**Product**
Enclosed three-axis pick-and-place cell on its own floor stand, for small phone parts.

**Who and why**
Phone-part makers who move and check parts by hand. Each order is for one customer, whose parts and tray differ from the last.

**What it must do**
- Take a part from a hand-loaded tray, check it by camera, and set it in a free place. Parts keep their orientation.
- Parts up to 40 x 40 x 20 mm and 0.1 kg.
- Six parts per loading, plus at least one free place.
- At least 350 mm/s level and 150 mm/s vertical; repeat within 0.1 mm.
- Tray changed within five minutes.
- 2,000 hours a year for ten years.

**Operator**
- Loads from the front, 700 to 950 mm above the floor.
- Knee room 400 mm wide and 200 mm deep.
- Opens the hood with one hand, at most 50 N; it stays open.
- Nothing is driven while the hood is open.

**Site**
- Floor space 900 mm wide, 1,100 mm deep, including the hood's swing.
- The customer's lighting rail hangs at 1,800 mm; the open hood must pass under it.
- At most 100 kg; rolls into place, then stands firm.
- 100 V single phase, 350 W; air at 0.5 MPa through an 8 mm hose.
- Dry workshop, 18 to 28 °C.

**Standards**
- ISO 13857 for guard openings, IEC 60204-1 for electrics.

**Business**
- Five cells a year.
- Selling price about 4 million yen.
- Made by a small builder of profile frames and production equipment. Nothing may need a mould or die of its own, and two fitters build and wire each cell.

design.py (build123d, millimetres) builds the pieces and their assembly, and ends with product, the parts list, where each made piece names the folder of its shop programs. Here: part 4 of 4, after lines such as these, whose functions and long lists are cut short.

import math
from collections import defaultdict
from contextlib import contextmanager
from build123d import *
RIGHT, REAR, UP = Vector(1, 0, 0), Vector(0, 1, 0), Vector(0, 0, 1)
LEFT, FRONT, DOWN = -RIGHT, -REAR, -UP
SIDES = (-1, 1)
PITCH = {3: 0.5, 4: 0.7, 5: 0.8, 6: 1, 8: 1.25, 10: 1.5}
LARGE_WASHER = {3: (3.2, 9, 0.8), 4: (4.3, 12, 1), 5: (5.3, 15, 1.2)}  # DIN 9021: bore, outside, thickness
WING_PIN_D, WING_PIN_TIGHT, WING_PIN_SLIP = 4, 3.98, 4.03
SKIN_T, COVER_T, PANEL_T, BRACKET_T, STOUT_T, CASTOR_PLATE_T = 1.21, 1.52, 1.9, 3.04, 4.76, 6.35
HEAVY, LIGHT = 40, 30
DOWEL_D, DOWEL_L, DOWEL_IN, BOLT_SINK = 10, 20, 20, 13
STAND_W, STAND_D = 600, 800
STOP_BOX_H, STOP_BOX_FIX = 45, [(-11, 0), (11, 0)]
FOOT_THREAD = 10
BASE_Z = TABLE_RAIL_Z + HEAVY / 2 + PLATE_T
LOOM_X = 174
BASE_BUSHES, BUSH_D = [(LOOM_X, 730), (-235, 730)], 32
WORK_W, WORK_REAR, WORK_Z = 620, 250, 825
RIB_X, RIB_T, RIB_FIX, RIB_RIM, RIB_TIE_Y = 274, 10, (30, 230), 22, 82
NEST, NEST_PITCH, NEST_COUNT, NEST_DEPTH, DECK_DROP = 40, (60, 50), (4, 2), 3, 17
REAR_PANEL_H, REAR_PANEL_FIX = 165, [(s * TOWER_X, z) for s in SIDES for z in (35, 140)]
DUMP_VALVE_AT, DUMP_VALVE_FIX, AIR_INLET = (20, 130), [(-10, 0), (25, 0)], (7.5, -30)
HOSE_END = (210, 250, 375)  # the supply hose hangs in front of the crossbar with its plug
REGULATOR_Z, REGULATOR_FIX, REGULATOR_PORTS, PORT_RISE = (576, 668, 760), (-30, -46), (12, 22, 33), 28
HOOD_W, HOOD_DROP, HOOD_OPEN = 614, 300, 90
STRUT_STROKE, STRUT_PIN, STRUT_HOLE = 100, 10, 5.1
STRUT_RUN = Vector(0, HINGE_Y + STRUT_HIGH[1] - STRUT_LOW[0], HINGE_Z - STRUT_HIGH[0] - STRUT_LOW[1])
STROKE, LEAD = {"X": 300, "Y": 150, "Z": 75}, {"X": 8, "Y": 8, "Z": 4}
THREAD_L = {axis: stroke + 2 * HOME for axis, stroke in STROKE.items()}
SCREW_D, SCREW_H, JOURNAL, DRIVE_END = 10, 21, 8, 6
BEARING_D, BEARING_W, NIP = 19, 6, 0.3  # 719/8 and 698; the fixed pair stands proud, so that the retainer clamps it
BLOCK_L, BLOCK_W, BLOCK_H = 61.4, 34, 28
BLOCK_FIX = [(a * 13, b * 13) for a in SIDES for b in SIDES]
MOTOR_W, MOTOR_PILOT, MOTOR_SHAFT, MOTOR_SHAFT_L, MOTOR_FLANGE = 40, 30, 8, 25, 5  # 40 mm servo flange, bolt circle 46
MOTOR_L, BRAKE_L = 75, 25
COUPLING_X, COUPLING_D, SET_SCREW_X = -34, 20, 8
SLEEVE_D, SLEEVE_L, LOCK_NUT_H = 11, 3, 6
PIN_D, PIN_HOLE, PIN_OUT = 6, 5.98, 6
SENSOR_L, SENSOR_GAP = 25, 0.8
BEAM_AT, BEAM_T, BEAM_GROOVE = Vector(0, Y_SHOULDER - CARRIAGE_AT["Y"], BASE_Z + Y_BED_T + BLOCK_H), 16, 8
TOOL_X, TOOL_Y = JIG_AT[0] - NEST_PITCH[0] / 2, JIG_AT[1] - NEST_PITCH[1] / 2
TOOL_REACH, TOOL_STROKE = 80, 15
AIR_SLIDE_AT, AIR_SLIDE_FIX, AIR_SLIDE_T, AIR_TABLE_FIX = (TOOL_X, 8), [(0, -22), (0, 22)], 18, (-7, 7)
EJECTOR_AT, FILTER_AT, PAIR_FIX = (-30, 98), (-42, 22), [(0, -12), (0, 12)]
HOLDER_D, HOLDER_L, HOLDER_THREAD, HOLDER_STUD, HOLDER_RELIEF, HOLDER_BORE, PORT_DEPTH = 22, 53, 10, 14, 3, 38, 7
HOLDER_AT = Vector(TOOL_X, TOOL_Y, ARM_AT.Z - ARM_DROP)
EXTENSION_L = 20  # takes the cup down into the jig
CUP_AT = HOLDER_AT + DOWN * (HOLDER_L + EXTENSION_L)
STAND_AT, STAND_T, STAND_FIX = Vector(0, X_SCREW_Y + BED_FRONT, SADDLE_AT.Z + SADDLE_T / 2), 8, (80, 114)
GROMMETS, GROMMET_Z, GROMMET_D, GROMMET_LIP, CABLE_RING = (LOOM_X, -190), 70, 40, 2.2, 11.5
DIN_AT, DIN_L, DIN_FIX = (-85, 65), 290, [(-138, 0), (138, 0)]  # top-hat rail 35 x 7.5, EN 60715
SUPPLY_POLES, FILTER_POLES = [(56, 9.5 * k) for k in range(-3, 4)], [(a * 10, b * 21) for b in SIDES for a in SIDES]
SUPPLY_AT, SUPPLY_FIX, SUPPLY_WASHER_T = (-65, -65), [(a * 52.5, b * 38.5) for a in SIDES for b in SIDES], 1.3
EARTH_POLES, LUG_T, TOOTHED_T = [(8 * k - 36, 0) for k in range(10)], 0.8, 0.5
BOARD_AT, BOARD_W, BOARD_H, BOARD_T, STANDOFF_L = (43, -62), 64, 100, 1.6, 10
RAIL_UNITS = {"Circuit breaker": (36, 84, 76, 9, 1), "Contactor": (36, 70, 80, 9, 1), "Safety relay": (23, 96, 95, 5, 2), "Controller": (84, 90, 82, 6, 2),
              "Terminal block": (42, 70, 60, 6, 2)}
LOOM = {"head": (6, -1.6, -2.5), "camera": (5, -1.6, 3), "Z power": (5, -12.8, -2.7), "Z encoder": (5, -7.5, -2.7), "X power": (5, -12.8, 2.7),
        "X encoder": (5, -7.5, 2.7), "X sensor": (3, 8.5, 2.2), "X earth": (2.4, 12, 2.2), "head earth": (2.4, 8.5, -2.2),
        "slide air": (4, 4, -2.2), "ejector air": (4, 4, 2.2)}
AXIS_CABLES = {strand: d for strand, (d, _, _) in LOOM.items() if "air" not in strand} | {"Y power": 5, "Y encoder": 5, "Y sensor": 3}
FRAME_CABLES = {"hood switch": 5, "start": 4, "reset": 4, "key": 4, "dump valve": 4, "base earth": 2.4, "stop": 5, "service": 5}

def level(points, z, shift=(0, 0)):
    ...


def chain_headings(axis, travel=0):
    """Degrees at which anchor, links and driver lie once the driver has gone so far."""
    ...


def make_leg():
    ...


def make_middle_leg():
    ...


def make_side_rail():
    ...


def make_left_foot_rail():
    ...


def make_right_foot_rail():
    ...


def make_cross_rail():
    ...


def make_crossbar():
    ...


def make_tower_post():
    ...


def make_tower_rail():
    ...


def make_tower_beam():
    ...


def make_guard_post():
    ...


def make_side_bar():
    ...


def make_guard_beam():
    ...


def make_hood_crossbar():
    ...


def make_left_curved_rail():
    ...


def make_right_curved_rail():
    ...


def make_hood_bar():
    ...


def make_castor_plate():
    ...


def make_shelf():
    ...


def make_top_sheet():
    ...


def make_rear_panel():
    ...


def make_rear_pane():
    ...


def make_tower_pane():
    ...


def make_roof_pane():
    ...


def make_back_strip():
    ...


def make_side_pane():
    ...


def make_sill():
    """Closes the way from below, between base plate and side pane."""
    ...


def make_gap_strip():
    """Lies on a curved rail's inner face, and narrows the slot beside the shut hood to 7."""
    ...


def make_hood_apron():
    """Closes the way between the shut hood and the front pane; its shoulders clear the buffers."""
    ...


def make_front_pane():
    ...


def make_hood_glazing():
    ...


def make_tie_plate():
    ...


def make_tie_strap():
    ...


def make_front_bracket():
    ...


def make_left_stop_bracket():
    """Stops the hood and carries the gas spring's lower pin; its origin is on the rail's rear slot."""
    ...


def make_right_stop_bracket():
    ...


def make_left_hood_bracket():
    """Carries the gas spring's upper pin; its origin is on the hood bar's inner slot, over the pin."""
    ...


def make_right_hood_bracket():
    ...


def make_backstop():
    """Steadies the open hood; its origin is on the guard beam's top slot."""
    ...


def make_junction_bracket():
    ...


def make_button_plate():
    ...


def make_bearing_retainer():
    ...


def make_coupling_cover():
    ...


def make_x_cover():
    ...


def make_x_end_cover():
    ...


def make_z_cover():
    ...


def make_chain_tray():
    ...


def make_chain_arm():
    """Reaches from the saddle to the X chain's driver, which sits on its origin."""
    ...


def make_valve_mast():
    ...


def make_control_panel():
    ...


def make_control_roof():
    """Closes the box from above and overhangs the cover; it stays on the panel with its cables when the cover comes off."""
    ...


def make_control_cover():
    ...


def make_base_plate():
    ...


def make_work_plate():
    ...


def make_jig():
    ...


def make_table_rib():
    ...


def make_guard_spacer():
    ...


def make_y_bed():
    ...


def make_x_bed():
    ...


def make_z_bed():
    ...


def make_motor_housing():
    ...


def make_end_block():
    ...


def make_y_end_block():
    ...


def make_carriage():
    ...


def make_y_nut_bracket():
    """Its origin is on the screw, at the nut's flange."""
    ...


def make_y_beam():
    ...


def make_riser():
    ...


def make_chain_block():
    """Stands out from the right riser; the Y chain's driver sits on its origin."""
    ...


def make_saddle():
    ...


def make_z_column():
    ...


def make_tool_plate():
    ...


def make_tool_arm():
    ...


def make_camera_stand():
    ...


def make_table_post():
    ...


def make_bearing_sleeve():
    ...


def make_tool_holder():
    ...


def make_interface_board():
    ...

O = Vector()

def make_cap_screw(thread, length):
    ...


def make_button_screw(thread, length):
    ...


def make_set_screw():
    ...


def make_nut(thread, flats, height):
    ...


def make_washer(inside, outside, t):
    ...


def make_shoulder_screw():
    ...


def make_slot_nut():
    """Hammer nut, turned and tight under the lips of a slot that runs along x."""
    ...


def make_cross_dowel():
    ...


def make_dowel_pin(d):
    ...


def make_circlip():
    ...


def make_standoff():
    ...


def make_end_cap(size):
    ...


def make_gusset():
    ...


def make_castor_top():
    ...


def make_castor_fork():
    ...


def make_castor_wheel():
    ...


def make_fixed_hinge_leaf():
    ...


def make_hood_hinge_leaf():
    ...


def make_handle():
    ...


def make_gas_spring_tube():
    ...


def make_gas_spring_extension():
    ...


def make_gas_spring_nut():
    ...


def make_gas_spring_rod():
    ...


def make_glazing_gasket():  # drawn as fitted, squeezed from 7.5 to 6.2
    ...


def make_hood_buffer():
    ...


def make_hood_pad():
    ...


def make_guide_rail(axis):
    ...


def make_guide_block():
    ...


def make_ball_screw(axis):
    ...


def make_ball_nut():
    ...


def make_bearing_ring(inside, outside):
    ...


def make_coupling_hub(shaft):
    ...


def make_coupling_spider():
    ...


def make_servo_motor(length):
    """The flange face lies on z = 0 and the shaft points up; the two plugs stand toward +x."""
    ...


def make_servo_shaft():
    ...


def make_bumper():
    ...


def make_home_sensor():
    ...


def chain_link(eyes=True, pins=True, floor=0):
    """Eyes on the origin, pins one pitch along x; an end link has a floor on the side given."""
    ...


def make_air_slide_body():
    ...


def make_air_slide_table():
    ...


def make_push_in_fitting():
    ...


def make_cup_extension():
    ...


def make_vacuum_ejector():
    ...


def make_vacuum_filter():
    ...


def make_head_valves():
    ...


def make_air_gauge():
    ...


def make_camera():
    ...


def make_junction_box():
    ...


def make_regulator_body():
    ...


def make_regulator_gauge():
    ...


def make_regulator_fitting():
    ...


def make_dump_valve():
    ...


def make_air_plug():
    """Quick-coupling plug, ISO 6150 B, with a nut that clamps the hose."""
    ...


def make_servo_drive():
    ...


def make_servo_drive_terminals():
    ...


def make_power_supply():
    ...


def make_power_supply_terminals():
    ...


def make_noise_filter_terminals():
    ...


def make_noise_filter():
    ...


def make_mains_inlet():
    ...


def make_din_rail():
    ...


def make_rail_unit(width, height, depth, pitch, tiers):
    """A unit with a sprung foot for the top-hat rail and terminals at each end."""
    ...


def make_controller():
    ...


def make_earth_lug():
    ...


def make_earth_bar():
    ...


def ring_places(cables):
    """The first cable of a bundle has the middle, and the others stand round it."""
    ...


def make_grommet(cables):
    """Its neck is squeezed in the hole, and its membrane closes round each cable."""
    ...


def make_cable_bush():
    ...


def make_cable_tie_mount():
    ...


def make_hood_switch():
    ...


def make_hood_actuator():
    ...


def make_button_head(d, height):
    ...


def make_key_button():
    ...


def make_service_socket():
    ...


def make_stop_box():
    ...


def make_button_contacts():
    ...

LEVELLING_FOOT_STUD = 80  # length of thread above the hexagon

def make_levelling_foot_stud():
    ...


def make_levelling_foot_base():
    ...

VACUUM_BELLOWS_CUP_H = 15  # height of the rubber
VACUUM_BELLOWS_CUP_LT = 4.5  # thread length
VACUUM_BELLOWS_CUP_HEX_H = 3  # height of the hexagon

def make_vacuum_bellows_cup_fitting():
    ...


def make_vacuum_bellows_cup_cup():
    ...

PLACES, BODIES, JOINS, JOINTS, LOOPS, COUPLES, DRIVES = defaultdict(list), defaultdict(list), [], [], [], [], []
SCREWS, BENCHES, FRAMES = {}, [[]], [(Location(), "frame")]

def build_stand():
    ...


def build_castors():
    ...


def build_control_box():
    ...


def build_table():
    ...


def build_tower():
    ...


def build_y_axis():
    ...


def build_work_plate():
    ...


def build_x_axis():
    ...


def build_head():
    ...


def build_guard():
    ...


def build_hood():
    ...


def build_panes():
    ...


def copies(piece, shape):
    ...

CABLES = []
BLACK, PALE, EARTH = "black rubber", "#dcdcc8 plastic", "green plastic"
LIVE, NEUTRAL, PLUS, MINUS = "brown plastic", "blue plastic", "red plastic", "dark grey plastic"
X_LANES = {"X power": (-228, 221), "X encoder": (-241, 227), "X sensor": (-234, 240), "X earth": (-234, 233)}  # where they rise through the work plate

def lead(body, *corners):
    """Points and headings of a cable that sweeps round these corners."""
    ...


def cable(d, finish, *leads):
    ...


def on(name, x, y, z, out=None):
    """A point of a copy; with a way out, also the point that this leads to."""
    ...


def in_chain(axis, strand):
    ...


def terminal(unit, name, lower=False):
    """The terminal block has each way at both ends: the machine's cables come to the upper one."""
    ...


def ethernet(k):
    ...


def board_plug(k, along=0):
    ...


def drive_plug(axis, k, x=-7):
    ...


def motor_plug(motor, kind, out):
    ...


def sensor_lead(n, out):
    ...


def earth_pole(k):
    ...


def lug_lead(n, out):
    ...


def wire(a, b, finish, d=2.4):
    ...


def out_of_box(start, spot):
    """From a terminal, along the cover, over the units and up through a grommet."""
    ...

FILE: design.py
def wire_control_box():
    supply = [on("Power supply-1", *at, 19) for at in SUPPLY_POLES]
    for k, (pole, colour) in enumerate((("L", LIVE), ("N", NEUTRAL))):
        filtered = on("Noise filter-1", *FILTER_POLES[k + 2], 38)
        wire(on("Mains inlet-1", 7 * SIDES[k], -12, -33), terminal("Circuit breaker-1", pole), colour)
        wire(terminal("Circuit breaker-1", f"{pole}-drives"), on("Noise filter-1", *FILTER_POLES[k], 38), colour)
        wire(terminal("Circuit breaker-1", f"{pole}-supply"), supply[k], colour)
        wire(filtered, terminal("Contactor-1", f"{pole}-in"), colour)
        wire(terminal("Contactor-1", f"{pole}-out"), terminal("Contactor-2", f"{pole}-in"), colour)
        for axis in "XYZ":
            wire(terminal("Contactor-2", f"{pole}-out"), drive_plug(axis, 0, -10 + 6 * k), colour)
            wire(filtered, drive_plug(axis, 0, -10 + 6 * k) + UP * 7, colour, 2)  # control supply
    wire(on("Mains inlet-1", 0, -12, -33), earth_pole(4), EARTH)
    (stud, turn), end = lug_lead(1, RIGHT * 15), earth_pole(0)
    cable(2.4, EARTH, lead("frame", stud, turn, turn + FRONT * 50, (end.X, turn.Y - 50, end.Z), end))
    start, end = lug_lead(2, RIGHT * 170), earth_pole(2)  # long enough to lay the cover down
    cable(2.4, EARTH, lead("frame", *start, start[1] + Vector(0, 45, 20), start[0] + Vector(0, 45, 45), end + FRONT * 70, end))
    wire(earth_pole(3), supply[2], EARTH)
    for k, axis in enumerate("XYZ", 7):
        wire(earth_pole(k), drive_plug(axis, 0) + DOWN * 7, EARTH)
        wire(terminal("Controller-1", f"{axis}-pulse"), drive_plug(axis, 3), MINUS, 4)
    for k, (rail, colour) in enumerate((("0V", MINUS), ("24V", PLUS))):
        way = terminal("Terminal block-1", rail, lower=True)
        for end in (supply[3 + 2 * k], terminal("Controller-1", rail), terminal("Safety relay-1", rail), terminal("Terminal block-1", f"head-{rail}", lower=True)):
            wire(way, end, colour, 2)
        coil = ("A2", "A1")[k]
        for n, end in enumerate((terminal("Contactor-1", coil), terminal("Contactor-2", coil), board_plug(0) + RIGHT * 2.5 * SIDES[k]), 1):
            wire(terminal("Safety relay-1", f"out-{n}") if k else terminal("Terminal block-1", rail), end, colour, 2)
    for signal in ("Z-home", "slide-up", "slide-down", "gripped"):
        wire(terminal("Terminal block-1", signal, lower=True), terminal("Controller-1", signal), MINUS, 2)
    wire(terminal("Terminal block-1", "reset", lower=True), terminal("Contactor-1", "21"), PLUS, 2)
    wire(terminal("Contactor-1", "22"), terminal("Contactor-2", "21"), PLUS, 2)
    wire(terminal("Contactor-2", "22"), terminal("Safety relay-1", "reset"), PLUS, 2)
    wire(terminal("Safety relay-1", "status"), terminal("Controller-1", "status"), MINUS, 2)
    wire(board_plug(1), terminal("Controller-1", "brake"), MINUS, 4)
    wire(board_plug(2), drive_plug("Z", 1, -12), MINUS, 4)
    wire(board_plug(3, -5), terminal("Terminal block-1", "valves-24V", lower=True), MINUS, 4)


def to_bush(start, strand):
    """A cable from the control box up through the right grommet and cable bush."""
    spot = Vector(*BASE_BUSHES[0]) + ring_places(AXIS_CABLES)[strand]
    return [*out_of_box(start, spot), spot + UP * (BASE_Z + 40), spot + Vector(0, -80, BASE_Z + 40)]


def into_box(name, end):
    """Down through the left grommet to a terminal."""
    spot = Vector(GROMMETS[1], STAND_D - GROMMET_Z) + ring_places(FRAME_CABLES)[name]
    return out_of_box(end, spot)[::-1]


def regulator_port(n, k, out=35):
    return on(f"Regulator fitting-{n}", 20, PORT_RISE, REGULATOR_PORTS[k], REAR * out)

def lay_loom():
    sources = {"head": terminal("Terminal block-1", "head-0V"), "camera": ethernet(0), "X earth": earth_pole(5), "head earth": earth_pole(6),
               **{f"{axis} sensor": terminal("Controller-1", f"{axis}-home") for axis in "XY"},
               **{f"{axis} {kind}": drive_plug(axis, k) for axis in "XYZ" for k, kind in ((1, "power"), (2, "encoder"))}}
    feeds = {strand: to_bush(start, strand) for strand, start in sources.items()}
    for kind in ("power", "encoder"):
        cable(5, BLACK, lead("frame", *feeds[f"Y {kind}"], *motor_plug("Servo motor-1", kind, RIGHT * 70)))
    cable(3, BLACK, lead("frame", *feeds["Y sensor"], *sensor_lead(1, RIGHT * 50)))
    for n, strand in enumerate(("slide air", "ejector air"), 1):
        port, turn = regulator_port(n, n - 1)
        feeds[strand] = [port, turn, (turn.X, turn.Y, 735 + 6 * n), (255, turn.Y, 735 + 6 * n)]
    for strand, (d, a, u) in LOOM.items():
        y_chain = in_chain("Y", strand)
        enter, leave = Vector(y_chain[0][1]), Vector(y_chain[-1][1])
        turn = [] if "air" in strand else [(LOOM_X + a, 490, enter.Z - 2), (LOOM_X + a, enter.Y - 68 + a, enter.Z - 2)]
        leads = [lead("frame", *feeds[strand], *turn, enter + FRONT * (68 - a), enter + FRONT * 15), y_chain]
        if strand in X_LANES:  # round the right riser, along the beam under the jig, and up behind the X bed
            (x, y), lane, low = X_LANES[strand], BEAM_AT.Y + a, BEAM_AT.Z + BEAM_T + 8
            end = {"X sensor": sensor_lead(2, REAR * 35), "X earth": lug_lead(4, REAR * 14)[::-1]}.get(strand) or motor_plug("Servo motor-2", strand[2:],
                    REAR * 40)[1:]
            leads.append(lead("Y carriage", leave + FRONT * 15, leave + FRONT * 35, (leave.X, 66 + a / 2, low + 2), (195, 66 + a / 2, low), (180 + a, lane, low),
                              (-185 + a, lane, low), (-185 + a, y, low), (x, y, low), (x, y, 856), *end))
        else:
            x_chain = in_chain("X", strand)
            low, high = Vector(x_chain[0][1]), Vector(x_chain[-1][1])
            leads += [lead("Y carriage", leave + FRONT * 15, leave + FRONT * 56, (leave.X, 72, low.Z - 2), (leave.X, low.Y, low.Z - 2), (45, low.Y, low.Z - 2),
                           low + RIGHT * 15), x_chain, lead("X carriage", high + RIGHT * 15, high + RIGHT * 35, (110, high.Y, 934 - u), *over_head(strand))]
        cable(d, BLACK, *leads)


def over_head(strand):
    """From the X chain, round the camera, to where a strand ends."""
    if strand == "head":
        return [(185, 60, 925), (185, 175, 935), *on("Junction box-1", 39, 0, 15, RIGHT * 52)[::-1]]
    if strand == "camera":
        return [(140, 48, 925), (140, 118, 925), (100, 125, 965), (100, 125, 1030), *on("Camera-1", 0, 34, 15, UP * 43)[::-1]]
    if strand == "head earth":
        return [(150, 55, 925), *lug_lead(5, RIGHT * 26)[::-1]]
    if "air" in strand:
        s = 1 if "slide" in strand else -1
        return [(150, 54, 932 + 2 * s), (150, 115, 932 + 2 * s), (74 + 3 * s, 115, 940), (74 + 3 * s, 119, 1030), (74 + 3 * s, 85 + 3 * s, 1092),
                *on("Head valves-1", 9 * s, -22, 28, FRONT * (22 - 3 * s))[::-1]]
    k = strand == "Z encoder"
    plug = motor_plug("Brake servo motor-1", strand[2:], RIGHT * 21)
    round_motor = [(-40, 205, 1150), (52, 195, 1160)] if k else [(-30, 185, 1150), (-50, 185, 1205), (8, 186, 1212), (8, 200, plug[0].Z), plug[0] + REAR * 42]
    return [(166 - 6 * k, 50, 925), (166 - 6 * k, 231, 925), (-30, 231, 945 + 10 * k), (-92 - 15 * k, 211, 1020), (-88 - 15 * k, 206, 1120), *round_motor, *plug]


def lay_head_leads():
    x_body, z_body = "X carriage", "Z carriage"
    socket = [on("Junction box-1", x, 39, z, UP * 24)[::-1] for z in (19, 7) for x in (-17, 0, 17)]
    cable(4, BLACK, lead(x_body, *on("Camera-1", -12, 26, 15, UP * 76), *socket[2]))
    cable(3, BLACK, lead(x_body, *sensor_lead(3, RIGHT * 16)[::-1], socket[4][0] + UP * 20, socket[4][1]))
    cable(4, PALE, lead(x_body, *on("Air gauge-1", 0, 0, -STAND_T - 4, REAR * 13), on("Head valves-1", 9, -37, 14)))
    for s in SIDES:
        cable(2, PALE, lead(x_body, *on("Head valves-1", 9 * s, 40, 10, UP * (14 - 3 * s)), (64 - 2 * s, 126, 1168 - 3 * s), (64 - 2 * s, 140, 1105), *socket[1]))
        cable(4, PALE, lead(x_body, *on("Head valves-1", 9, -1 - 7 * s, 28, FRONT * 35), (32 + 7 * s, 66, 1077)),
                lead(z_body, *on("Air slide body-1", 7 * s, 40, 22, FRONT * 8)[::-1]))
        port = on("Vacuum ejector-1", -1 + 7 * s, 35, 12, UP * 14)
        cable(4, PALE, lead(z_body, *port, port[1] + Vector(-20, 0, 22), port[1] + Vector(-20, 0, 38)),
                lead(x_body, (20, 77 + 4 * s, 1152), *on("Head valves-1", -9, -1 + 7 * s, 28, FRONT * (30 - 4 * s))[::-1]))
    cable(3, BLACK, lead(z_body, *on("Air slide body-1", 13, 20, 6, RIGHT * 14), (41, 101, 1005)), lead(x_body, (82, 126, 1061), *socket[0]))
    cable(3, BLACK, lead(z_body, *on("Vacuum ejector-1", -16, 0, 12, LEFT * 36), (-85, 126, 1088)),
            lead(x_body, (-50, 201, 1135), (-20, 201, 1135), (83, 201, 1110), *socket[3]))
    cable(4, PALE, lead(z_body, on("Vacuum ejector-1", -8, -27, 12), on("Vacuum filter-1", 4, 39, 12)))
    coil = [(-46, 83, 1018), (22, 73, 1018), (22, 70, 957), (-42, 70, 957), (-42, 75, 1014), (TOOL_X, TOOL_Y, 1014), (TOOL_X, TOOL_Y, 988)]
    cable(4, PALE, lead(z_body, *on("Vacuum filter-1", -4, -39, 12, DOWN * 16), (-46, 83, 923), *coil),
            lead("tool", *on("Push-in fitting-1", 0, 0, 16, UP * 4)[::-1]))


def lay_frame_leads():
    x, y = BASE_BUSHES[1]
    rear, top = STAND_D - LIGHT - PANEL_T - 18, BASE_Z + REAR_PANEL_H
    down = lambda n: [(x + 6 * n, y, BASE_Z + 24), (x + 6 * n, y, BASE_Z - 45)]
    inlet = on("Dump valve-1", *AIR_INLET, -17, REAR * 45)
    cable(8, PALE, lead("frame", *inlet, (inlet[1].X, inlet[1].Y, 644), (inlet[1].X, 690, 644), (HOSE_END[0], 500, 644),
                        (*HOSE_END[:2], 644), on("Air plug-1", 0, 0, -13)))
    cable(8, BLACK, lead("frame", *on("Dump valve-1", -18, 15, 18, LEFT * 50), (-120, rear, top), (-290, rear, top), (-290, rear - 10, BASE_Z + 5),
                         (-258, 635, BASE_Z + 7), (-258, 42, BASE_Z + 7), (-150, 42, BASE_Z + 17), (150, 42, BASE_Z + 17), (215, 42, BASE_Z + 5),
                         (255, 75, 755), *regulator_port(3, 2)[::-1]))
    for n in (1, 2):
        start, end = regulator_port(3, n - 1, 42), regulator_port(n, 2, 42 + 6 * n)
        cable(4, BLACK, lead("frame", *start, *end[::-1]))
    cable(4, BLACK, lead("frame", *on("Dump valve-1", 8, 25, 10, UP * 18), (-284, rear + 7, top + 8), (-284, rear + 7, 760), *down(-1),
                         *into_box("dump valve", board_plug(3, 15))))
    cable(5, BLACK, lead("frame", *on("Hood switch-1", -11, 13, 12, DOWN * 40), (-315, 60, 930), (-315, RIB_TIE_Y, 741), (-240, RIB_TIE_Y, 741),
                         (-235, 50, 785), (-150, 50, 775), (-150, 70, BASE_Z + 6), (-245, 70, BASE_Z + 5), (-245, 610, BASE_Z + 5), (x, y - 70, BASE_Z + 24),
                         *down(0), *into_box("hood switch", terminal("Safety relay-1", "hood-1"))))
    cable(2.4, EARTH, lead("frame", *lug_lead(3, LEFT * 15), (x + 24, y - 8, BASE_Z + 24), *down(1), *into_box("base earth", earth_pole(1))))
    cable(5, BLACK, lead("frame", *on("Emergency stop contacts-1", 0, 0, -8, DOWN * 18), (-240, -22, 624), (-240, 30, 645), (-240, 600, 645),
                         *into_box("stop", terminal("Safety relay-1", "stop-1"))))
    cable(5, BLACK, lead("frame", *on("Service coupler-1", 0, 0, -47, RIGHT * 25), (-230, 320, 645), (-230, 600, 645), *into_box("service", ethernet(1))))
    hanks = {"start": [(-235, 225, 445), (-20, 240, 445), (-20, 255, 505), (-250, 245, 490), (-255, 245, 345), (-165, 250, 340), (-110, 258, 450),
                       (-20, 300, 480), (-120, 340, 520), (-225, 340, 420), (-90, 350, 400)],
             "reset": [(-215, 250, 440), (-100, 270, 430), (-60, 280, 490), (-190, 290, 490), (-170, 300, 425), (-50, 290, 455), (45, 280, 425),
                       (150, 280, 490), (90, 330, 560)],
             "key": [(-200, 290, 470), (-30, 320, 430), (-20, 350, 510)]}
    for name, slack in hanks.items():  # these leads hang in slack loops over the crossbar
        end = terminal("Terminal block-1" if name == "reset" else "Controller-1", name)
        cable(4, PALE, lead("frame", *on(f"{name.title()} contacts-1", 0, 0, -47, RIGHT * 30), *slack, (-120, 420, 640), (-190, 600, 640), *into_box(name, end)))


def lay_cables():
    wire_control_box()
    lay_loom()
    lay_head_leads()
    lay_frame_leads()


# Pieces

def made(material, finish, *names):
    return {name: {"folder": name.lower().replace(" ", "_"), "material": material, "finish": finish} for name in names}


def bought(name, material, finish, grams, *threads, **more):
    return {"bought": name, "material": material, "finish": finish, "grams": grams, **({"threads": sum(threads, [])} if threads else {}), **more}


def threaded(d, points, way, depth, male=False, pitch=None):
    return [{"male": male, "d": d, "pitch": pitch or PITCH[d], "from": list(Vector(at)), "to": list(Vector(at) + way * depth)} for at in points]


def slide_units(axis):
    length = THREAD_L[axis]
    screw = f"ball screw and nut {SCREW_D} x {LEAD[axis]}, thread {length} long, 3 kN"
    return {f"{axis} rail": bought(f"profile rail 15, {length - 2} long", "bearing steel", "ground steel", round(1.45 * length)),
            f"{axis} ball screw": bought(screw, "bearing steel", "bright steel", round(0.58 * length + 13), threaded(JOURNAL, [(0, 0, -21)], UP, 8, True, 1)),
            f"{axis} ball nut": bought(screw, "bearing steel", "grey steel", 95)}


CASTOR = "swivel castor, top plate 72 x 64, 65 x 25 rubber, 50 kg"
FOOT = "levelling foot M10 x 80, base 50, 350 kg"
HINGE = "profile hinge 50 x 60, die-cast zinc with steel pin"
GAS_SPRING = f"gas spring with eyes 6/15, stroke {STRUT_STROKE}, length {STRUT_RUN.length:.0f}, 150 N"
SERVO = "AC servo motor 60 W 100 V, 0.19 N m, 3000 rpm, 40 mm flange, 17-bit absolute encoder"
BRAKE_SERVO = SERVO + ", spring-applied brake 24 V"
COUPLING = "jaw coupling 20 x 24, bores 6 and 8, with set screws"
AIR_SLIDE = "air slide table, twin 6 mm cylinder, stroke 15, with reed switches"
FIXED_BEARING = "angular contact ball bearing 719/8, 8 x 19 x 6, sealed, matched for preload"
CUP = "bellows suction cup 15 mm, 1.5 folds, silicone, M5 male, 6 N"
CUP_H = VACUUM_BELLOWS_CUP_HEX_H + VACUUM_BELLOWS_CUP_H
DRIVE = "AC servo drive 100 W, 100 V single phase, separate control supply, 40 x 150 x 130"
SUPPLY, NOISE_FILTER = "enclosed power supply 24 V 108 W, 4.5 A, with barrier terminals", "mains noise filter 250 V 6 A"
STOP = "emergency stop button in a compact box, 32 mm head, twist release, two contacts"
START, RESET = (f"push button 22 mm, flush, {colour}, one contact" for colour in ("green", "blue"))
KEY, SERVICE = "key switch 22 mm, two positions, one contact", "RJ45 feed-through for a 22 mm hole"
BUTTON_THREAD, RING_THREAD = threaded(22, [(0, 0, -0.5)], DOWN, 12.5, True, 1.5), threaded(22, [(0, 0, -BRACKET_T)], DOWN, 10, pitch=1.5)
REGULATOR = "air pressure regulator 0.05 to 0.7 MPa with gauge, bracket and three push-in ports"

PIECES = {
    **made("aluminium 6063-T6", "aluminium", "Leg", "Middle leg", "Side rail", "Left foot rail", "Right foot rail", "Cross rail", "Crossbar", "Tower post",
           "Tower rail", "Tower beam", "Guard post", "Side bar", "Guard beam", "Hood crossbar", "Left curved rail", "Right curved rail", "Hood bar"),
    **made("aluminium 6061-T6", "aluminium", "Base plate", "Work plate", "Table rib", "Guard spacer", "Y bed", "Y end block", "Y nut bracket", "Y beam", "Riser",
           "Chain block", "End block", "Carriage", "Saddle", "Z column", "Z bed", "Tool plate", "Tool arm", "Tool holder"),
    **made("aluminium 6061-T6", "black", "X bed", "Motor housing", "Camera stand", "Jig"),
    **made("aluminium 5052-H32", "aluminium", "Shelf", "Top sheet", "Rear panel", "Tie plate", "Tie strap", "Z cover", "Valve mast", "Junction bracket",
            "X end cover", "Button plate", "Control panel", "Control roof", "Control cover"),
    **made("aluminium 5052-H32", "black", "X cover", "Coupling cover"),
    **made("stainless steel 304", "stainless steel", "Front bracket", "Left stop bracket", "Right stop bracket", "Backstop", "Chain tray", "Chain arm",
            "Bearing retainer"),
    **made("stainless steel 303", "stainless steel", "Table post", "Bearing sleeve"),
    **made("mild steel S235", "black paint", "Castor plate", "Left hood bracket", "Right hood bracket"),
    **made("acrylic", "clear", "Front pane", "Side pane", "Roof pane", "Tower pane", "Rear pane", "Back strip", "Sill", "Hood apron", "Gap strip"),
    **made("PET", "clear", "Hood glazing"),
    **made("FR4", "green plastic", "Interface board"),
    "Set screw": {"bought": "ISO4026 M3x6"},
    "Nut M4": {"bought": "ISO4032 M4"},
    "Nut M5": {"bought": "ISO4032 M5"},
    "Nut M10": {"bought": "ISO4032 M10"},
    "Lock nut M3": {"bought": "ISO10511 M3"},
    "Lock nut M5": {"bought": "ISO7040 M5"},
    "Sensor nut": {"bought": "ISO4035 M5x0.5"},
    "Dowel pin": {"bought": "ISO2338 5x10"},
    "Bed pin": {"bought": "ISO2338 6x12"},
    "Wing pin": {"bought": "ISO2338 4x8"},
    "Hood pad": {"bought": "FOOT 10x3"},
    "Floating bearing inner ring": {"bought": "BEARING 698"},
    "Floating bearing outer ring": {"bought": "BEARING 698"},
    "Fixed bearing inner ring": bought(FIXED_BEARING, "bearing steel", "ground steel", 2.5),
    "Fixed bearing outer ring": bought(FIXED_BEARING, "bearing steel", "ground steel", 5),
    "Lock nut": bought("self-locking bearing nut M8 x 1, 13 across flats, 6 high", "steel C45", "blackened steel", 4.5,
            threaded(JOURNAL, [O], UP, LOCK_NUT_H, pitch=1)),
    "Supply washer": bought("spring washer and plain washer M3, 1.3 together", "spring steel", "zinc steel", 0.3),  # drawn as one
    "Large washer M3": bought("large washer DIN 9021 M3, 9 x 0.8", "stainless steel", "stainless steel", 0.35),
    "Large washer M4": bought("large washer DIN 9021 M4, 12 x 1", "stainless steel", "stainless steel", 0.77),
    "Large washer M5": bought("large washer DIN 9021 M5, 15 x 1.2", "stainless steel", "stainless steel", 1.45),
    "Toothed washer": bought("serrated lock washer DIN 6798 A M4", "spring steel", "zinc steel", 0.14),  # drawn flat and without its teeth
    "Slot nut": bought("hammer nut for profile 30 and 40, slot 8, M5, steel", "mild steel", "zinc steel", 3.6, threaded(5, [(0, 0, 1.6)], DOWN, 5.8)),
    "Cross dowel": bought("barrel nut M6 for profile butt joints, 10 x 20", "mild steel S235", "zinc steel", 10,
            threaded(6, [(-DOWEL_D / 2, 0, 0)], RIGHT, DOWEL_D)),
    "Shoulder screw": bought("shoulder screw 6 x 10, M5, ISO 7379, 12.9", "alloy steel 12.9", "blackened steel", 5.9, threaded(5, [(0, 0, -2.4)], DOWN, 7.1, True)),
    "Circlip": bought("shaft circlip DIN 471 8 x 0.8, groove 7.6 x 0.9", "spring steel", "blackened spring steel", 0.2, flexible=True),
    "Standoff": bought("brass board pillar M3, 10 high, with stud", "brass", "brass", 2.2,
                       threaded(3, [O], DOWN, 6, True), threaded(3, [(0, 0, STANDOFF_L)], DOWN, 6)),
    "End cap 40": bought("end cap for profile 40 x 40", "PA6", "black plastic", 6),
    "End cap 30": bought("end cap for profile 30 x 30", "PA6", "black plastic", 3),
    "Gusset": bought("die-cast gusset 60 x 60 x 28 for slot 8 profile", "aluminium", "aluminium", 55),
    "Castor top": bought(CASTOR, "zinc steel", "zinc steel", 120),
    "Castor fork": bought(CASTOR, "mild steel", "black paint", 150),
    "Castor wheel": bought(CASTOR, "rubber", "black rubber", 70),
    "Foot stud": bought(FOOT, "zinc steel", "zinc steel", 62.6, threaded(FOOT_THREAD, [O], UP, LEVELLING_FOOT_STUD, True)),
    "Foot base": bought(FOOT, "PA6", "black plastic", 10.5),
    "Fixed hinge leaf": bought(HINGE, "zinc", "zinc steel", 45),
    "Hood hinge leaf": bought(HINGE, "zinc", "zinc steel", 40),
    "Handle": bought("inclined bridge handle 120, two M5 holes", "PA6", "black plastic", 45),
    "Gas spring tube": bought(GAS_SPRING, "mild steel S235", "black paint", 70),
    "Gas spring rod": bought(GAS_SPRING, "steel C35", "chrome", 40),
    "Gas spring extension": bought(GAS_SPRING, "mild steel S235", "grey steel", 55),
    "Gas spring nut": bought(GAS_SPRING, "brass", "brass", 16),
    "Hood buffer": bought("urethane stop 15 x 30, 90 Shore A, with a bonded M4 x 10 stud", "TPU", "light grey rubber", 8, threaded(4, [O], DOWN, 10, True)),
    "Glazing gasket": bought("glazing gasket for slot 8 and a 2 mm pane, cut to length", "rubber EPDM", "grey rubber", 22),
    **slide_units("X"), **slide_units("Y"), **slide_units("Z"),
    "Guide block": bought("profile rail carriage 15, standard, 11.4 kN", "bearing steel", "ground steel", 180, threaded(4, level(BLOCK_FIX, BLOCK_H), DOWN, 5)),
    "Servo motor": bought(SERVO, "aluminium", "#33474a paint", 380),
    "Servo shaft": bought(SERVO, "steel", "bright steel", 27),
    "Brake servo motor": bought(BRAKE_SERVO, "aluminium", "#33474a paint", 570),
    "Brake servo shaft": bought(BRAKE_SERVO, "steel", "bright steel", 27),
    "Screw hub": bought(COUPLING, "aluminium", "aluminium", 7, threaded(3, [(0, DRIVE_END / 2, SET_SCREW_X)], REAR, 7)),
    "Motor hub": bought(COUPLING, "aluminium", "aluminium", 7, threaded(3, [(0, MOTOR_SHAFT / 2, SET_SCREW_X)], REAR, 6)),
    "Coupling spider": bought(COUPLING, "TPU", "red plastic", 2),
    "Bumper": bought("push-in urethane bumper 14 x 12, 90 Shore A", "TPU", "black rubber", 2),
    "Home sensor": bought("inductive sensor M5 x 0.5, 24 V, 1.5 mm on steel", "stainless steel", "stainless steel", 4, threaded(5, [O], UP, SENSOR_L, True, 0.5)),
    "Chain link": bought("energy chain link 42 x 20, pitch 30, radius 45", "PA6", "black plastic", 7),  # its clip-in dividers are left out
    "Chain anchor": bought("end bracket with pins and cable clamp for energy chain 42 x 20", "PA6", "black plastic", 5),
    "Chain driver": bought("end bracket with eyes and cable clamp for energy chain 42 x 20", "PA6", "black plastic", 5),
    "Air slide body": bought(AIR_SLIDE, "aluminium", "aluminium", 60, threaded(3, level(AIR_SLIDE_FIX, 0), UP, 6)),
    "Air slide table": bought(AIR_SLIDE, "stainless steel", "stainless steel", 40, threaded(3, [(x, 0, AIR_SLIDE_T) for x in AIR_TABLE_FIX], DOWN, 5)),
    "Cup extension": bought("pneumatic extension nipple M5 male to female, 20 long, with seal", "brass", "nickel", 8,
            threaded(5, [UP * EXTENSION_L], UP, 4.5, True), threaded(5, [O], UP, PORT_DEPTH)),
    "Cup spigot": bought(CUP, "brass", "nickel", 2.2, threaded(5, [O], UP, VACUUM_BELLOWS_CUP_LT, True)),
    "Suction cup": bought(CUP, "silicone rubber", "black rubber", 0.61, flexible=True),
    "Push-in fitting": bought("push-in pneumatic fitting M6, 4 mm tube, straight, 10 bar", "brass", "nickel", 8, threaded(6, [O], DOWN, 5, True)),
    "Vacuum ejector": bought("vacuum ejector, -91 kPa, with blow-off port, silencer and vacuum switch", "PBT", "white plastic", 45),
    "Vacuum filter": bought("twin in-line vacuum filter on bracket, 4 mm tube", "PC", "white plastic", 30),
    "Head valves": bought("10 mm pneumatic solenoid valves on a base, one 5/2 and one twin 3/2, 24 V 1 W", "aluminium", "white plastic", 70),
    "Air gauge": bought("air pressure gauge 34 mm, push-in back entry in an M10 x 1 stud", "stainless steel", "chrome", 40,
            threaded(10, [O], DOWN, STAND_T + 4, True, 1)),
    "Camera": bought("smart camera with 1/1.8 inch sensor, 8 mm lens and ring light, Ethernet, 24 V 4 W", "aluminium", "black paint", 130,
            threaded(3, level(PAIR_FIX, 0), UP, 5)),
    "Junction box": bought("sensor and actuator junction box with M8 sockets", "PBT", "black plastic", 110, threaded(3, level(PAIR_FIX, 0), UP, 5)),
    "Regulator body": bought(REGULATOR, "aluminium", "black plastic", 130),
    "Regulator gauge": bought(REGULATOR, "stainless steel", "chrome", 30),
    "Regulator fitting": bought(REGULATOR, "PBT", "white plastic", 8),
    "Dump valve": bought("solenoid dump valve with rear inlet, 8 mm push-in, 24 V 2 W", "aluminium", "aluminium", 140),
    "Air plug": bought("pneumatic quick-coupling plug for 8 mm hose", "brass", "brass", 28),
    "Servo drive": bought(DRIVE, "aluminium", "aluminium", 770),
    "Servo drive terminals": bought(DRIVE, "PC", "dark grey plastic", 30),
    "Power supply": bought(SUPPLY, "aluminium", "aluminium", 340, threaded(3, level(SUPPLY_FIX, 0), UP, 5)),
    "Power supply terminals": bought(SUPPLY, "PBT", "black plastic", 12),
    "Noise filter": bought(NOISE_FILTER, "steel", "zinc steel", 120),
    "Noise filter terminals": bought(NOISE_FILTER, "PBT", "black plastic", 10),
    "Mains inlet": bought("IEC C14 appliance inlet, fused and switched, 10 A, two screws 40 apart", "PA6", "black plastic", 30),
    "DIN rail": bought(f"top-hat rail 35 x 7.5, {DIN_L} long", "mild steel", "zinc steel", 100),
    "Circuit breaker": bought("two-pole earth-leakage circuit breaker 6 A, 30 mA, for top-hat rail", "PA6", "light grey plastic", 200),
    "Contactor": bought("contactor 9 A with mirror contact, coil 24 V 3 W, for top-hat rail", "PA6", "grey plastic", 200),
    "Safety relay": bought("safety relay 24 V 2 W, two inputs of two channels, monitored reset, safe outputs 1.5 A, status output", "PA6", "yellow plastic", 180),
    "Controller": bought("programmable controller, 16 inputs, 16 outputs, three pulse axes, two Ethernet ports, 24 V 8 W", "ABS", "dark grey plastic", 400),
    "Terminal block": bought("seven double-deck terminal blocks 2.5 mm2 for top-hat rail, 14 ways, one with a slow 1 A fuse for 24 V", "PA6", "grey plastic", 110),
    "Earth bar": bought("brass earth bar, ten ways", "brass", "brass", 60),
    "Earth lug": bought("earth ring lug for an M4 screw, 2 mm2", "copper", "tin", 1),
    "Right grommet": bought("rubber membrane grommet for 12 cables, 40 mm hole, IP54", "rubber", "black rubber", 9, flexible=True),
    "Left grommet": bought("rubber membrane grommet for 8 cables, 40 mm hole, IP54", "rubber", "black rubber", 9, flexible=True),
    "Cable bush": bought("snap-in cable bush for a 32 mm hole in a 12 mm plate", "PA6", "black plastic", 3),
    "Hood switch": bought("coded RFID safety switch, two channels, 24 V, 12 mm on its own actuator only", "PBT", "black plastic", 35),
    "Hood actuator": bought("uniquely coded RFID tag for the hood's interlock, two M5 holes", "PBT", "black plastic", 8),
    "Emergency stop button": bought(STOP, "PA6", "red plastic", 28, BUTTON_THREAD),
    "Start button": bought(START, "PA6", "green plastic", 16, BUTTON_THREAD),
    "Emergency stop contacts": bought(STOP, "PA6", "black plastic", 50, threaded(22, [(0, 0, STOP_BOX_H)], DOWN, 15, pitch=1.5),
            threaded(4, level(STOP_BOX_FIX, 0), UP, 7)),
    "Start contacts": bought(START, "PA6", "grey plastic", 25, RING_THREAD),
    "Reset button": bought(RESET, "PA6", "blue plastic", 16, BUTTON_THREAD),
    "Reset contacts": bought(RESET, "PA6", "grey plastic", 25, RING_THREAD),
    "Service socket": bought(SERVICE, "PA6", "black plastic", 10, BUTTON_THREAD),
    "Service coupler": bought(SERVICE, "PA6", "grey plastic", 20, RING_THREAD),
    "Key button": bought(KEY, "zinc", "nickel", 50, BUTTON_THREAD),
    "Key contacts": bought(KEY, "PA6", "grey plastic", 32, RING_THREAD),
    "Cable tie mount": bought("self-adhesive mount with cable tie", "PA6", "white plastic", 2),
}


def travel(x, y, **more):
    move = {"X": x, "Y": y, **more}
    for axis, run, settling in (("X", x, (6, 11)), ("Y", -y, (4, 8))):
        now, rest = chain_headings(axis, run), chain_headings(axis)
        move |= {f"{axis} chain {k}": now[k - 1] - now[k] - rest[k - 1] + rest[k] for k in range(1, len(now) - 1) if k not in settling}
    return {"move": move, "seconds": 0.25, "steady": True}


PART_T = 3  # the work, which lies in the nests
PICK_Z = WORK_Z - DECK_DROP - NEST_DEPTH + PART_T - 1 - (CUP_AT.Z - CUP_H - TOOL_STROKE)  # the bellows give 1
DIP = [{"move": {"Z": PICK_Z, "tool": -TOOL_STROKE}, "seconds": 0.5}, {"move": {"Z": 55, "tool": 0}, "seconds": 0.5}]

if __name__ == "__main__":
    for build in (build_stand, build_castors, build_control_box, build_table, build_y_axis, build_work_plate, build_x_axis, build_head, build_tower,
            build_guard, build_hood, build_panes, lay_cables):
        build()
    assembly = Compound(children=[
        *copies("Left foot rail", make_left_foot_rail()),  # Left foot rail
        *copies("Leg", make_leg()),  # Leg
        *copies("Button screw M8x20", make_button_screw(8, 20)),  # Button screw M8x20
        *copies("Middle leg", make_middle_leg()),  # Middle leg
        *copies("Side rail", make_side_rail()),  # Side rail
        *copies("End cap 40", make_end_cap(HEAVY)),  # End cap 40
        *copies("Slot nut", make_slot_nut()),  # Slot nut
        *copies("Gusset", make_gusset()),  # Gusset
        *copies("Button screw M5x12", make_button_screw(5, 12)),  # Button screw M5x12
        *copies("Cross rail", make_cross_rail()),  # Cross rail
        *copies("Crossbar", make_crossbar()),  # Crossbar
        *copies("Cross dowel", make_cross_dowel()),  # Cross dowel
        *copies("Cap screw M6x55", make_cap_screw(6, 55)),  # Cap screw M6x55
        *copies("Right foot rail", make_right_foot_rail()),  # Right foot rail
        *copies("Shelf", make_shelf()),  # Shelf
        *copies("Button screw M5x8", make_button_screw(5, 8)),  # Button screw M5x8
        *copies("Front bracket", make_front_bracket()),  # Front bracket
        *copies("Castor plate", make_castor_plate()),  # Castor plate
        *copies("Button screw M5x16", make_button_screw(5, 16)),  # Button screw M5x16
        *copies("Castor top", make_castor_top()),  # Castor top
        *copies("Castor fork", make_castor_fork()),  # Castor fork
        *copies("Castor wheel", make_castor_wheel()),  # Castor wheel
        *copies("Button screw M6x10", make_button_screw(6, 10)),  # Button screw M6x10
        *copies("Foot stud", make_levelling_foot_stud()),  # Foot stud
        *copies("Foot base", make_levelling_foot_base()),  # Foot base
        *copies("Nut M10", make_nut(10, 16, 8.4)),  # Nut M10
        *copies("Control panel", make_control_panel()),  # Control panel
        *copies("Power supply", make_power_supply()),  # Power supply
        *copies("Power supply terminals", make_power_supply_terminals()),  # Power supply terminals
        *copies("Supply washer", make_washer(3.2, 7, SUPPLY_WASHER_T)),  # Supply washer
        *copies("Button screw M3x8", make_button_screw(3, 8)),  # Button screw M3x8
        *copies("Mains inlet", make_mains_inlet()),  # Mains inlet
        *copies("Noise filter", make_noise_filter()),  # Noise filter
        *copies("Noise filter terminals", make_noise_filter_terminals()),  # Noise filter terminals
        *copies("Button screw M4x8", make_button_screw(4, 8)),  # Button screw M4x8
        *copies("Servo drive", make_servo_drive()),  # Servo drive
        *copies("Servo drive terminals", make_servo_drive_terminals()),  # Servo drive terminals
        *copies("Toothed washer", make_washer(4.3, 8, TOOTHED_T)),  # Toothed washer
        *copies("Earth lug", make_earth_lug()),  # Earth lug
        *copies("Button screw M4x6", make_button_screw(4, 6)),  # Button screw M4x6
        *copies("Earth bar", make_earth_bar()),  # Earth bar
        *copies("Button screw M4x12", make_button_screw(4, 12)),  # Button screw M4x12
        *copies("Control roof", make_control_roof()),  # Control roof
        *copies("Right grommet", make_grommet(AXIS_CABLES)),  # Right grommet
        *copies("Left grommet", make_grommet(FRAME_CABLES)),  # Left grommet
        *copies("DIN rail", make_din_rail()),  # DIN rail
        *copies("Circuit breaker", make_rail_unit(*RAIL_UNITS["Circuit breaker"])),  # Circuit breaker
        *copies("Contactor", make_rail_unit(*RAIL_UNITS["Contactor"])),  # Contactor
        *copies("Safety relay", make_rail_unit(*RAIL_UNITS["Safety relay"])),  # Safety relay
        *copies("Controller", make_controller()),  # Controller
        *copies("Terminal block", make_rail_unit(*RAIL_UNITS["Terminal block"])),  # Terminal block
        *copies("Standoff", make_standoff()),  # Standoff
        *copies("Interface board", make_interface_board()),  # Interface board
        *copies("Button screw M3x6", make_button_screw(3, 6)),  # Button screw M3x6
        *copies("Control cover", make_control_cover()),  # Control cover
        *copies("Nut M4", make_nut(4, 7, 3.2)),  # Nut M4
        *copies("Button screw M5x14", make_button_screw(5, 14)),  # Button screw M5x14
        *copies("Button plate", make_button_plate()),  # Button plate
        *copies("Emergency stop button", make_button_head(32, 26)),  # Emergency stop button
        *copies("Emergency stop contacts", make_stop_box()),  # Emergency stop contacts
        *copies("Start button", make_button_head(23, 13)),  # Start button
        *copies("Start contacts", make_button_contacts()),  # Start contacts
        *copies("Reset button", make_button_head(23, 13)),  # Reset button
        *copies("Reset contacts", make_button_contacts()),  # Reset contacts
        *copies("Key button", make_key_button()),  # Key button
        *copies("Key contacts", make_button_contacts()),  # Key contacts
        *copies("Service socket", make_service_socket()),  # Service socket
        *copies("Service coupler", make_button_contacts()),  # Service coupler
        *copies("Base plate", make_base_plate()),  # Base plate
        *copies("Table rib", make_table_rib()),  # Table rib
        *copies("Table post", make_table_post()),  # Table post
        *copies("Cap screw M5x16", make_cap_screw(5, 16)),  # Cap screw M5x16
        *copies("Tower post", make_tower_post()),  # Tower post
        *copies("Cable bush", make_cable_bush()),  # Cable bush
        *copies("Cable tie mount", make_cable_tie_mount()),  # Cable tie mount
        *copies("Y bed", make_y_bed()),  # Y bed
        *copies("Y rail", make_guide_rail("Y")),  # Y rail
        *copies("Cap screw M4x16", make_cap_screw(4, 16)),  # Cap screw M4x16
        *copies("Guide block", make_guide_block()),  # Guide block
        *copies("Motor housing", make_motor_housing()),  # Motor housing
        *copies("Y end block", make_y_end_block()),  # Y end block
        *copies("Bed pin", make_dowel_pin(PIN_D)),  # Bed pin
        *copies("Y ball screw", make_ball_screw("Y")),  # Y ball screw
        *copies("Y ball nut", make_ball_nut()),  # Y ball nut
        *copies("Y nut bracket", make_y_nut_bracket()),  # Y nut bracket
        *copies("Fixed bearing inner ring", make_bearing_ring(JOURNAL, 11.5)),  # Fixed bearing inner ring
        *copies("Fixed bearing outer ring", make_bearing_ring(11.9, BEARING_D)),  # Fixed bearing outer ring
        *copies("Bearing retainer", make_bearing_retainer()),  # Bearing retainer
        *copies("Cap screw M3x8", make_cap_screw(3, 8)),  # Cap screw M3x8
        *copies("Bumper", make_bumper()),  # Bumper
        *copies("Home sensor", make_home_sensor()),  # Home sensor
        *copies("Sensor nut", make_nut(5, 8, 2.5)),  # Sensor nut
        *copies("Bearing sleeve", make_bearing_sleeve()),  # Bearing sleeve
        *copies("Lock nut", make_nut(JOURNAL, 13, LOCK_NUT_H)),  # Lock nut
        *copies("Floating bearing inner ring", make_bearing_ring(JOURNAL, 11.5)),  # Floating bearing inner ring
        *copies("Floating bearing outer ring", make_bearing_ring(11.9, BEARING_D)),  # Floating bearing outer ring
        *copies("Circlip", make_circlip()),  # Circlip
        *copies("Cap screw M4x40", make_cap_screw(4, 40)),  # Cap screw M4x40
        *copies("Screw hub", make_coupling_hub(DRIVE_END)),  # Screw hub
        *copies("Coupling spider", make_coupling_spider()),  # Coupling spider
        *copies("Motor hub", make_coupling_hub(MOTOR_SHAFT)),  # Motor hub
        *copies("Servo motor", make_servo_motor(MOTOR_L)),  # Servo motor
        *copies("Servo shaft", make_servo_shaft()),  # Servo shaft
        *copies("Cap screw M4x12", make_cap_screw(4, 12)),  # Cap screw M4x12
        *copies("Set screw", make_set_screw()),  # Set screw
        *copies("Coupling cover", make_coupling_cover()),  # Coupling cover
        *copies("Y beam", make_y_beam()),  # Y beam
        *copies("Riser", make_riser()),  # Riser
        *copies("Cap screw M4x25", make_cap_screw(4, 25)),  # Cap screw M4x25
        *copies("Chain block", make_chain_block()),  # Chain block
        *copies("Chain anchor", chain_link(eyes=False, floor=1)),  # Chain anchor
        *copies("Chain driver", chain_link(pins=False, floor=-1)),  # Chain driver
        *copies("Chain link", chain_link()),  # Chain link
        *copies("Work plate", make_work_plate()),  # Work plate
        *copies("Dowel pin", make_dowel_pin(5)),  # Dowel pin
        *copies("Jig", make_jig()),  # Jig
        *copies("Chain tray", make_chain_tray()),  # Chain tray
        *copies("X bed", make_x_bed()),  # X bed
        *copies("X rail", make_guide_rail("X")),  # X rail
        *copies("End block", make_end_block()),  # End block
        *copies("X ball screw", make_ball_screw("X")),  # X ball screw
        *copies("X ball nut", make_ball_nut()),  # X ball nut
        *copies("Carriage", make_carriage()),  # Carriage
        *copies("Wing pin", make_dowel_pin(WING_PIN_D)),  # Wing pin
        *copies("X cover", make_x_cover()),  # X cover
        *copies("X end cover", make_x_end_cover()),  # X end cover
        *copies("Saddle", make_saddle()),  # Saddle
        *copies("Z column", make_z_column()),  # Z column
        *copies("Z bed", make_z_bed()),  # Z bed
        *copies("Z rail", make_guide_rail("Z")),  # Z rail
        *copies("Z ball screw", make_ball_screw("Z")),  # Z ball screw
        *copies("Z ball nut", make_ball_nut()),  # Z ball nut
        *copies("Brake servo motor", make_servo_motor(MOTOR_L + BRAKE_L)),  # Brake servo motor
        *copies("Brake servo shaft", make_servo_shaft()),  # Brake servo shaft
        *copies("Z cover", make_z_cover()),  # Z cover
        *copies("Valve mast", make_valve_mast()),  # Valve mast
        *copies("Button screw M3x12", make_button_screw(3, 12)),  # Button screw M3x12
        *copies("Head valves", make_head_valves()),  # Head valves
        *copies("Tool plate", make_tool_plate()),  # Tool plate
        *copies("Air slide body", make_air_slide_body()),  # Air slide body
        *copies("Air slide table", make_air_slide_table()),  # Air slide table
        *copies("Vacuum ejector", make_vacuum_ejector()),  # Vacuum ejector
        *copies("Vacuum filter", make_vacuum_filter()),  # Vacuum filter
        *copies("Tool arm", make_tool_arm()),  # Tool arm
        *copies("Tool holder", make_tool_holder()),  # Tool holder
        *copies("Cup extension", make_cup_extension()),  # Cup extension
        *copies("Cup spigot", make_vacuum_bellows_cup_fitting()),  # Cup spigot
        *copies("Suction cup", make_vacuum_bellows_cup_cup()),  # Suction cup
        *copies("Push-in fitting", make_push_in_fitting()),  # Push-in fitting
        *copies("Camera stand", make_camera_stand()),  # Camera stand
        *copies("Air gauge", make_air_gauge()),  # Air gauge
        *copies("Camera", make_camera()),  # Camera
        *copies("Junction bracket", make_junction_bracket()),  # Junction bracket
        *copies("Junction box", make_junction_box()),  # Junction box
        *copies("Button screw M3x10", make_button_screw(3, 10)),  # Button screw M3x10
        *copies("Chain arm", make_chain_arm()),  # Chain arm
        *copies("Button screw M4x10", make_button_screw(4, 10)),  # Button screw M4x10
        *copies("Rear panel", make_rear_panel()),  # Rear panel
        *copies("Large washer M5", make_washer(*LARGE_WASHER[5])),  # Large washer M5
        *copies("Dump valve", make_dump_valve()),  # Dump valve
        *copies("Lock nut M3", make_nut(3, 5.5, 4)),  # Lock nut M3
        *copies("Tower rail", make_tower_rail()),  # Tower rail
        *copies("Tower beam", make_tower_beam()),  # Tower beam
        *copies("End cap 30", make_end_cap(LIGHT)),  # End cap 30
        *copies("Button screw M5x10", make_button_screw(5, 10)),  # Button screw M5x10
        *copies("Tower pane", make_tower_pane()),  # Tower pane
        *copies("Top sheet", make_top_sheet()),  # Top sheet
        *copies("Rear pane", make_rear_pane()),  # Rear pane
        *copies("Front pane", make_front_pane()),  # Front pane
        *copies("Large washer M3", make_washer(*LARGE_WASHER[3])),  # Large washer M3
        *copies("Guard spacer", make_guard_spacer()),  # Guard spacer
        *copies("Left curved rail", make_left_curved_rail()),  # Left curved rail
        *copies("Guard post", make_guard_post()),  # Guard post
        *copies("Side bar", make_side_bar()),  # Side bar
        *copies("Gap strip", make_gap_strip()),  # Gap strip
        *copies("Left stop bracket", make_left_stop_bracket()),  # Left stop bracket
        *copies("Hood buffer", make_hood_buffer()),  # Hood buffer
        *copies("Hood switch", make_hood_switch()),  # Hood switch
        *copies("Cap screw M5x50", make_cap_screw(5, 50)),  # Cap screw M5x50
        *copies("Tie plate", make_tie_plate()),  # Tie plate
        *copies("Tie strap", make_tie_strap()),  # Tie strap
        *copies("Right curved rail", make_right_curved_rail()),  # Right curved rail

        *copies("Right stop bracket", make_right_stop_bracket()),  # Right stop bracket
        *copies("Guard beam", make_guard_beam()),  # Guard beam
        *copies("Regulator body", make_regulator_body()),  # Regulator body
        *copies("Regulator gauge", make_regulator_gauge()),  # Regulator gauge
        *copies("Regulator fitting", make_regulator_fitting()),  # Regulator fitting
        *copies("Hood glazing", make_hood_glazing()),  # Hood glazing
        *copies("Hood bar", make_hood_bar()),  # Hood bar
        *copies("Hood crossbar", make_hood_crossbar()),  # Hood crossbar
        *copies("Handle", make_handle()),  # Handle
        *copies("Hood apron", make_hood_apron()),  # Hood apron
        *copies("Hood actuator", make_hood_actuator()),  # Hood actuator
        *copies("Left hood bracket", make_left_hood_bracket()),  # Left hood bracket
        *copies("Right hood bracket", make_right_hood_bracket()),  # Right hood bracket
        *copies("Glazing gasket", make_glazing_gasket()),  # Glazing gasket
        *copies("Fixed hinge leaf", make_fixed_hinge_leaf()),  # Fixed hinge leaf
        *copies("Hood hinge leaf", make_hood_hinge_leaf()),  # Hood hinge leaf
        *copies("Backstop", make_backstop()),  # Backstop
        *copies("Hood pad", make_hood_pad()),  # Hood pad
        *copies("Gas spring rod", make_gas_spring_rod()),  # Gas spring rod
        *copies("Gas spring tube", make_gas_spring_tube()),  # Gas spring tube
        *copies("Gas spring extension", make_gas_spring_extension()),  # Gas spring extension
        *copies("Gas spring nut", make_gas_spring_nut()),  # Gas spring nut
        *copies("Shoulder screw", make_shoulder_screw()),  # Shoulder screw
        *copies("Nut M5", make_nut(5, 8, 4.7)),  # Nut M5
        *copies("Lock nut M5", make_nut(5, 8, 6.2)),  # Lock nut M5
        *copies("Sill", make_sill()),  # Sill
        *copies("Large washer M4", make_washer(*LARGE_WASHER[4])),  # Large washer M4
        *copies("Side pane", make_side_pane()),  # Side pane
        *copies("Back strip", make_back_strip()),  # Back strip
        *copies("Roof pane", make_roof_pane()),  # Roof pane
        *copies("Air plug", make_air_plug()),  # Air plug
    ])

    product = {
        "name": "Enclosed three-axis assembly cell",
        "yearly": 5,
        "pieces": PIECES | SCREWS,
        "bodies": BODIES,
        "joins": JOINS,
        "joints": JOINTS,
        "loops": LOOPS,
        "couples": COUPLES,
        "drives": DRIVES,
        "stops": [{"joint": "hood", "at": HOOD_OPEN, "between": ["Hood bar-1", "Hood buffer-1"]},
                {"joint": "hood", "at": 0, "between": ["Hood crossbar-1", "Hood pad-1"]}],
        "tools": [{"on": "Suction cup-1", "at": list(CUP_AT + DOWN * CUP_H), "payload_kg": 0.1}],
        # 100 V AC, 6 A: inlet with switch and fuse, earth-leakage breaker; from there the 24 V supply and the noise filter. The filter feeds the
        #   drives' control supplies, which stay on, and through two contactors in series their power stages (1.1 A each, 3.3 A peak).
        # Earth goes from the inlet to the earth bar; panel, supply, each drive, cover, base plate, X bed and saddle have their own way and wire there.
        # 24 V DC, 4.5 A: terminal block, then controller (0.35 A), head sensors and camera (0.25 A) and safety relay (0.1 A). The relay's outputs 1 and 2
        #   feed the contactor coils (0.13 A each); output 3 alone feeds the interface board, which switches the Z brake (0.3 A), the slide, vacuum
        #   and blow-off valves (0.04 A each) and the dump valve (0.08 A).
        #   The terminal block's way "head-24V" holds the 1 A fuse; camera, all sensors, start, reset and key take their 24 V behind it.
        # X, Y, Z motors and encoders: servo drives 1, 2, 3, by the strands "power" (4 x 0.5 mm2 with earth; Z's has the brake's two cores) and "encoder".
        # X and Y home sensors: controller inputs, by the strands "sensor". Z home sensor, reed switches, vacuum switch and head valves: junction box,
        #   strand "head" (10 x 0.14 mm2), terminal block; from there four wires to controller inputs, and the valve cable to the interface board.
        # The camera finds the part itself, and sends its place by the Ethernet strand "camera" to the controller; its 24 V come from the junction box.
        # Stop button and hood switch: two channels each into the safety relay, which drops both contactors, the brake and the dump valve, and tells
        #   the controller. The reset button reaches it through both contactors' mirror contacts, so a welded one bars the restart.
        # Start button and key: controller inputs. Nothing bridges the hood switch: the key chooses between running and teaching, and the points
        #   are taught with the hood shut, from a computer at the service socket.
        # There is no fan: the cover has vents below and high in its front.
        # Air, 0.5 MPa: supply hose, dump valve, main regulator, then one regulator each for the tool slide (5/2 valve, gauge on the head) and the ejector
        #   (twin 3/2: vacuum or blow-off, both shut at rest). Vacuum: ejector, filter, tool holder, cup. Tubes are listed as cables
        "cables": CABLES,
        "order": BENCHES[0],
        "show": [{"move": {"hood": HOOD_OPEN}, "seconds": 0.9}, DIP[1],  # nothing runs until the hood is shut
                 travel(-60, 0), travel(-120, 0), travel(-150, 0),  # the camera looks at the front left nest
                 travel(-120, 0), travel(-60, 0), *DIP,  # its part is picked
                 travel(0, 0), travel(60, 25), travel(120, 50), *DIP,  # and placed in the rear right nest
                 travel(60, 60), travel(0, 120), travel(0, STROKE["Y"]), {"move": {"hood": 0}, "seconds": 0.9}],  # parked behind the jig for loading
        "spec": {"grams": 76000,
                 "volts": 100, "watts": 350,
                 "flows": [{"of": "air", "bar": 1, "bore": 1.5, "in": list(HOLDER_AT + UP * (HOLDER_STUD + 10)), "out": list(CUP_AT + DOWN * 5)}]},
    }
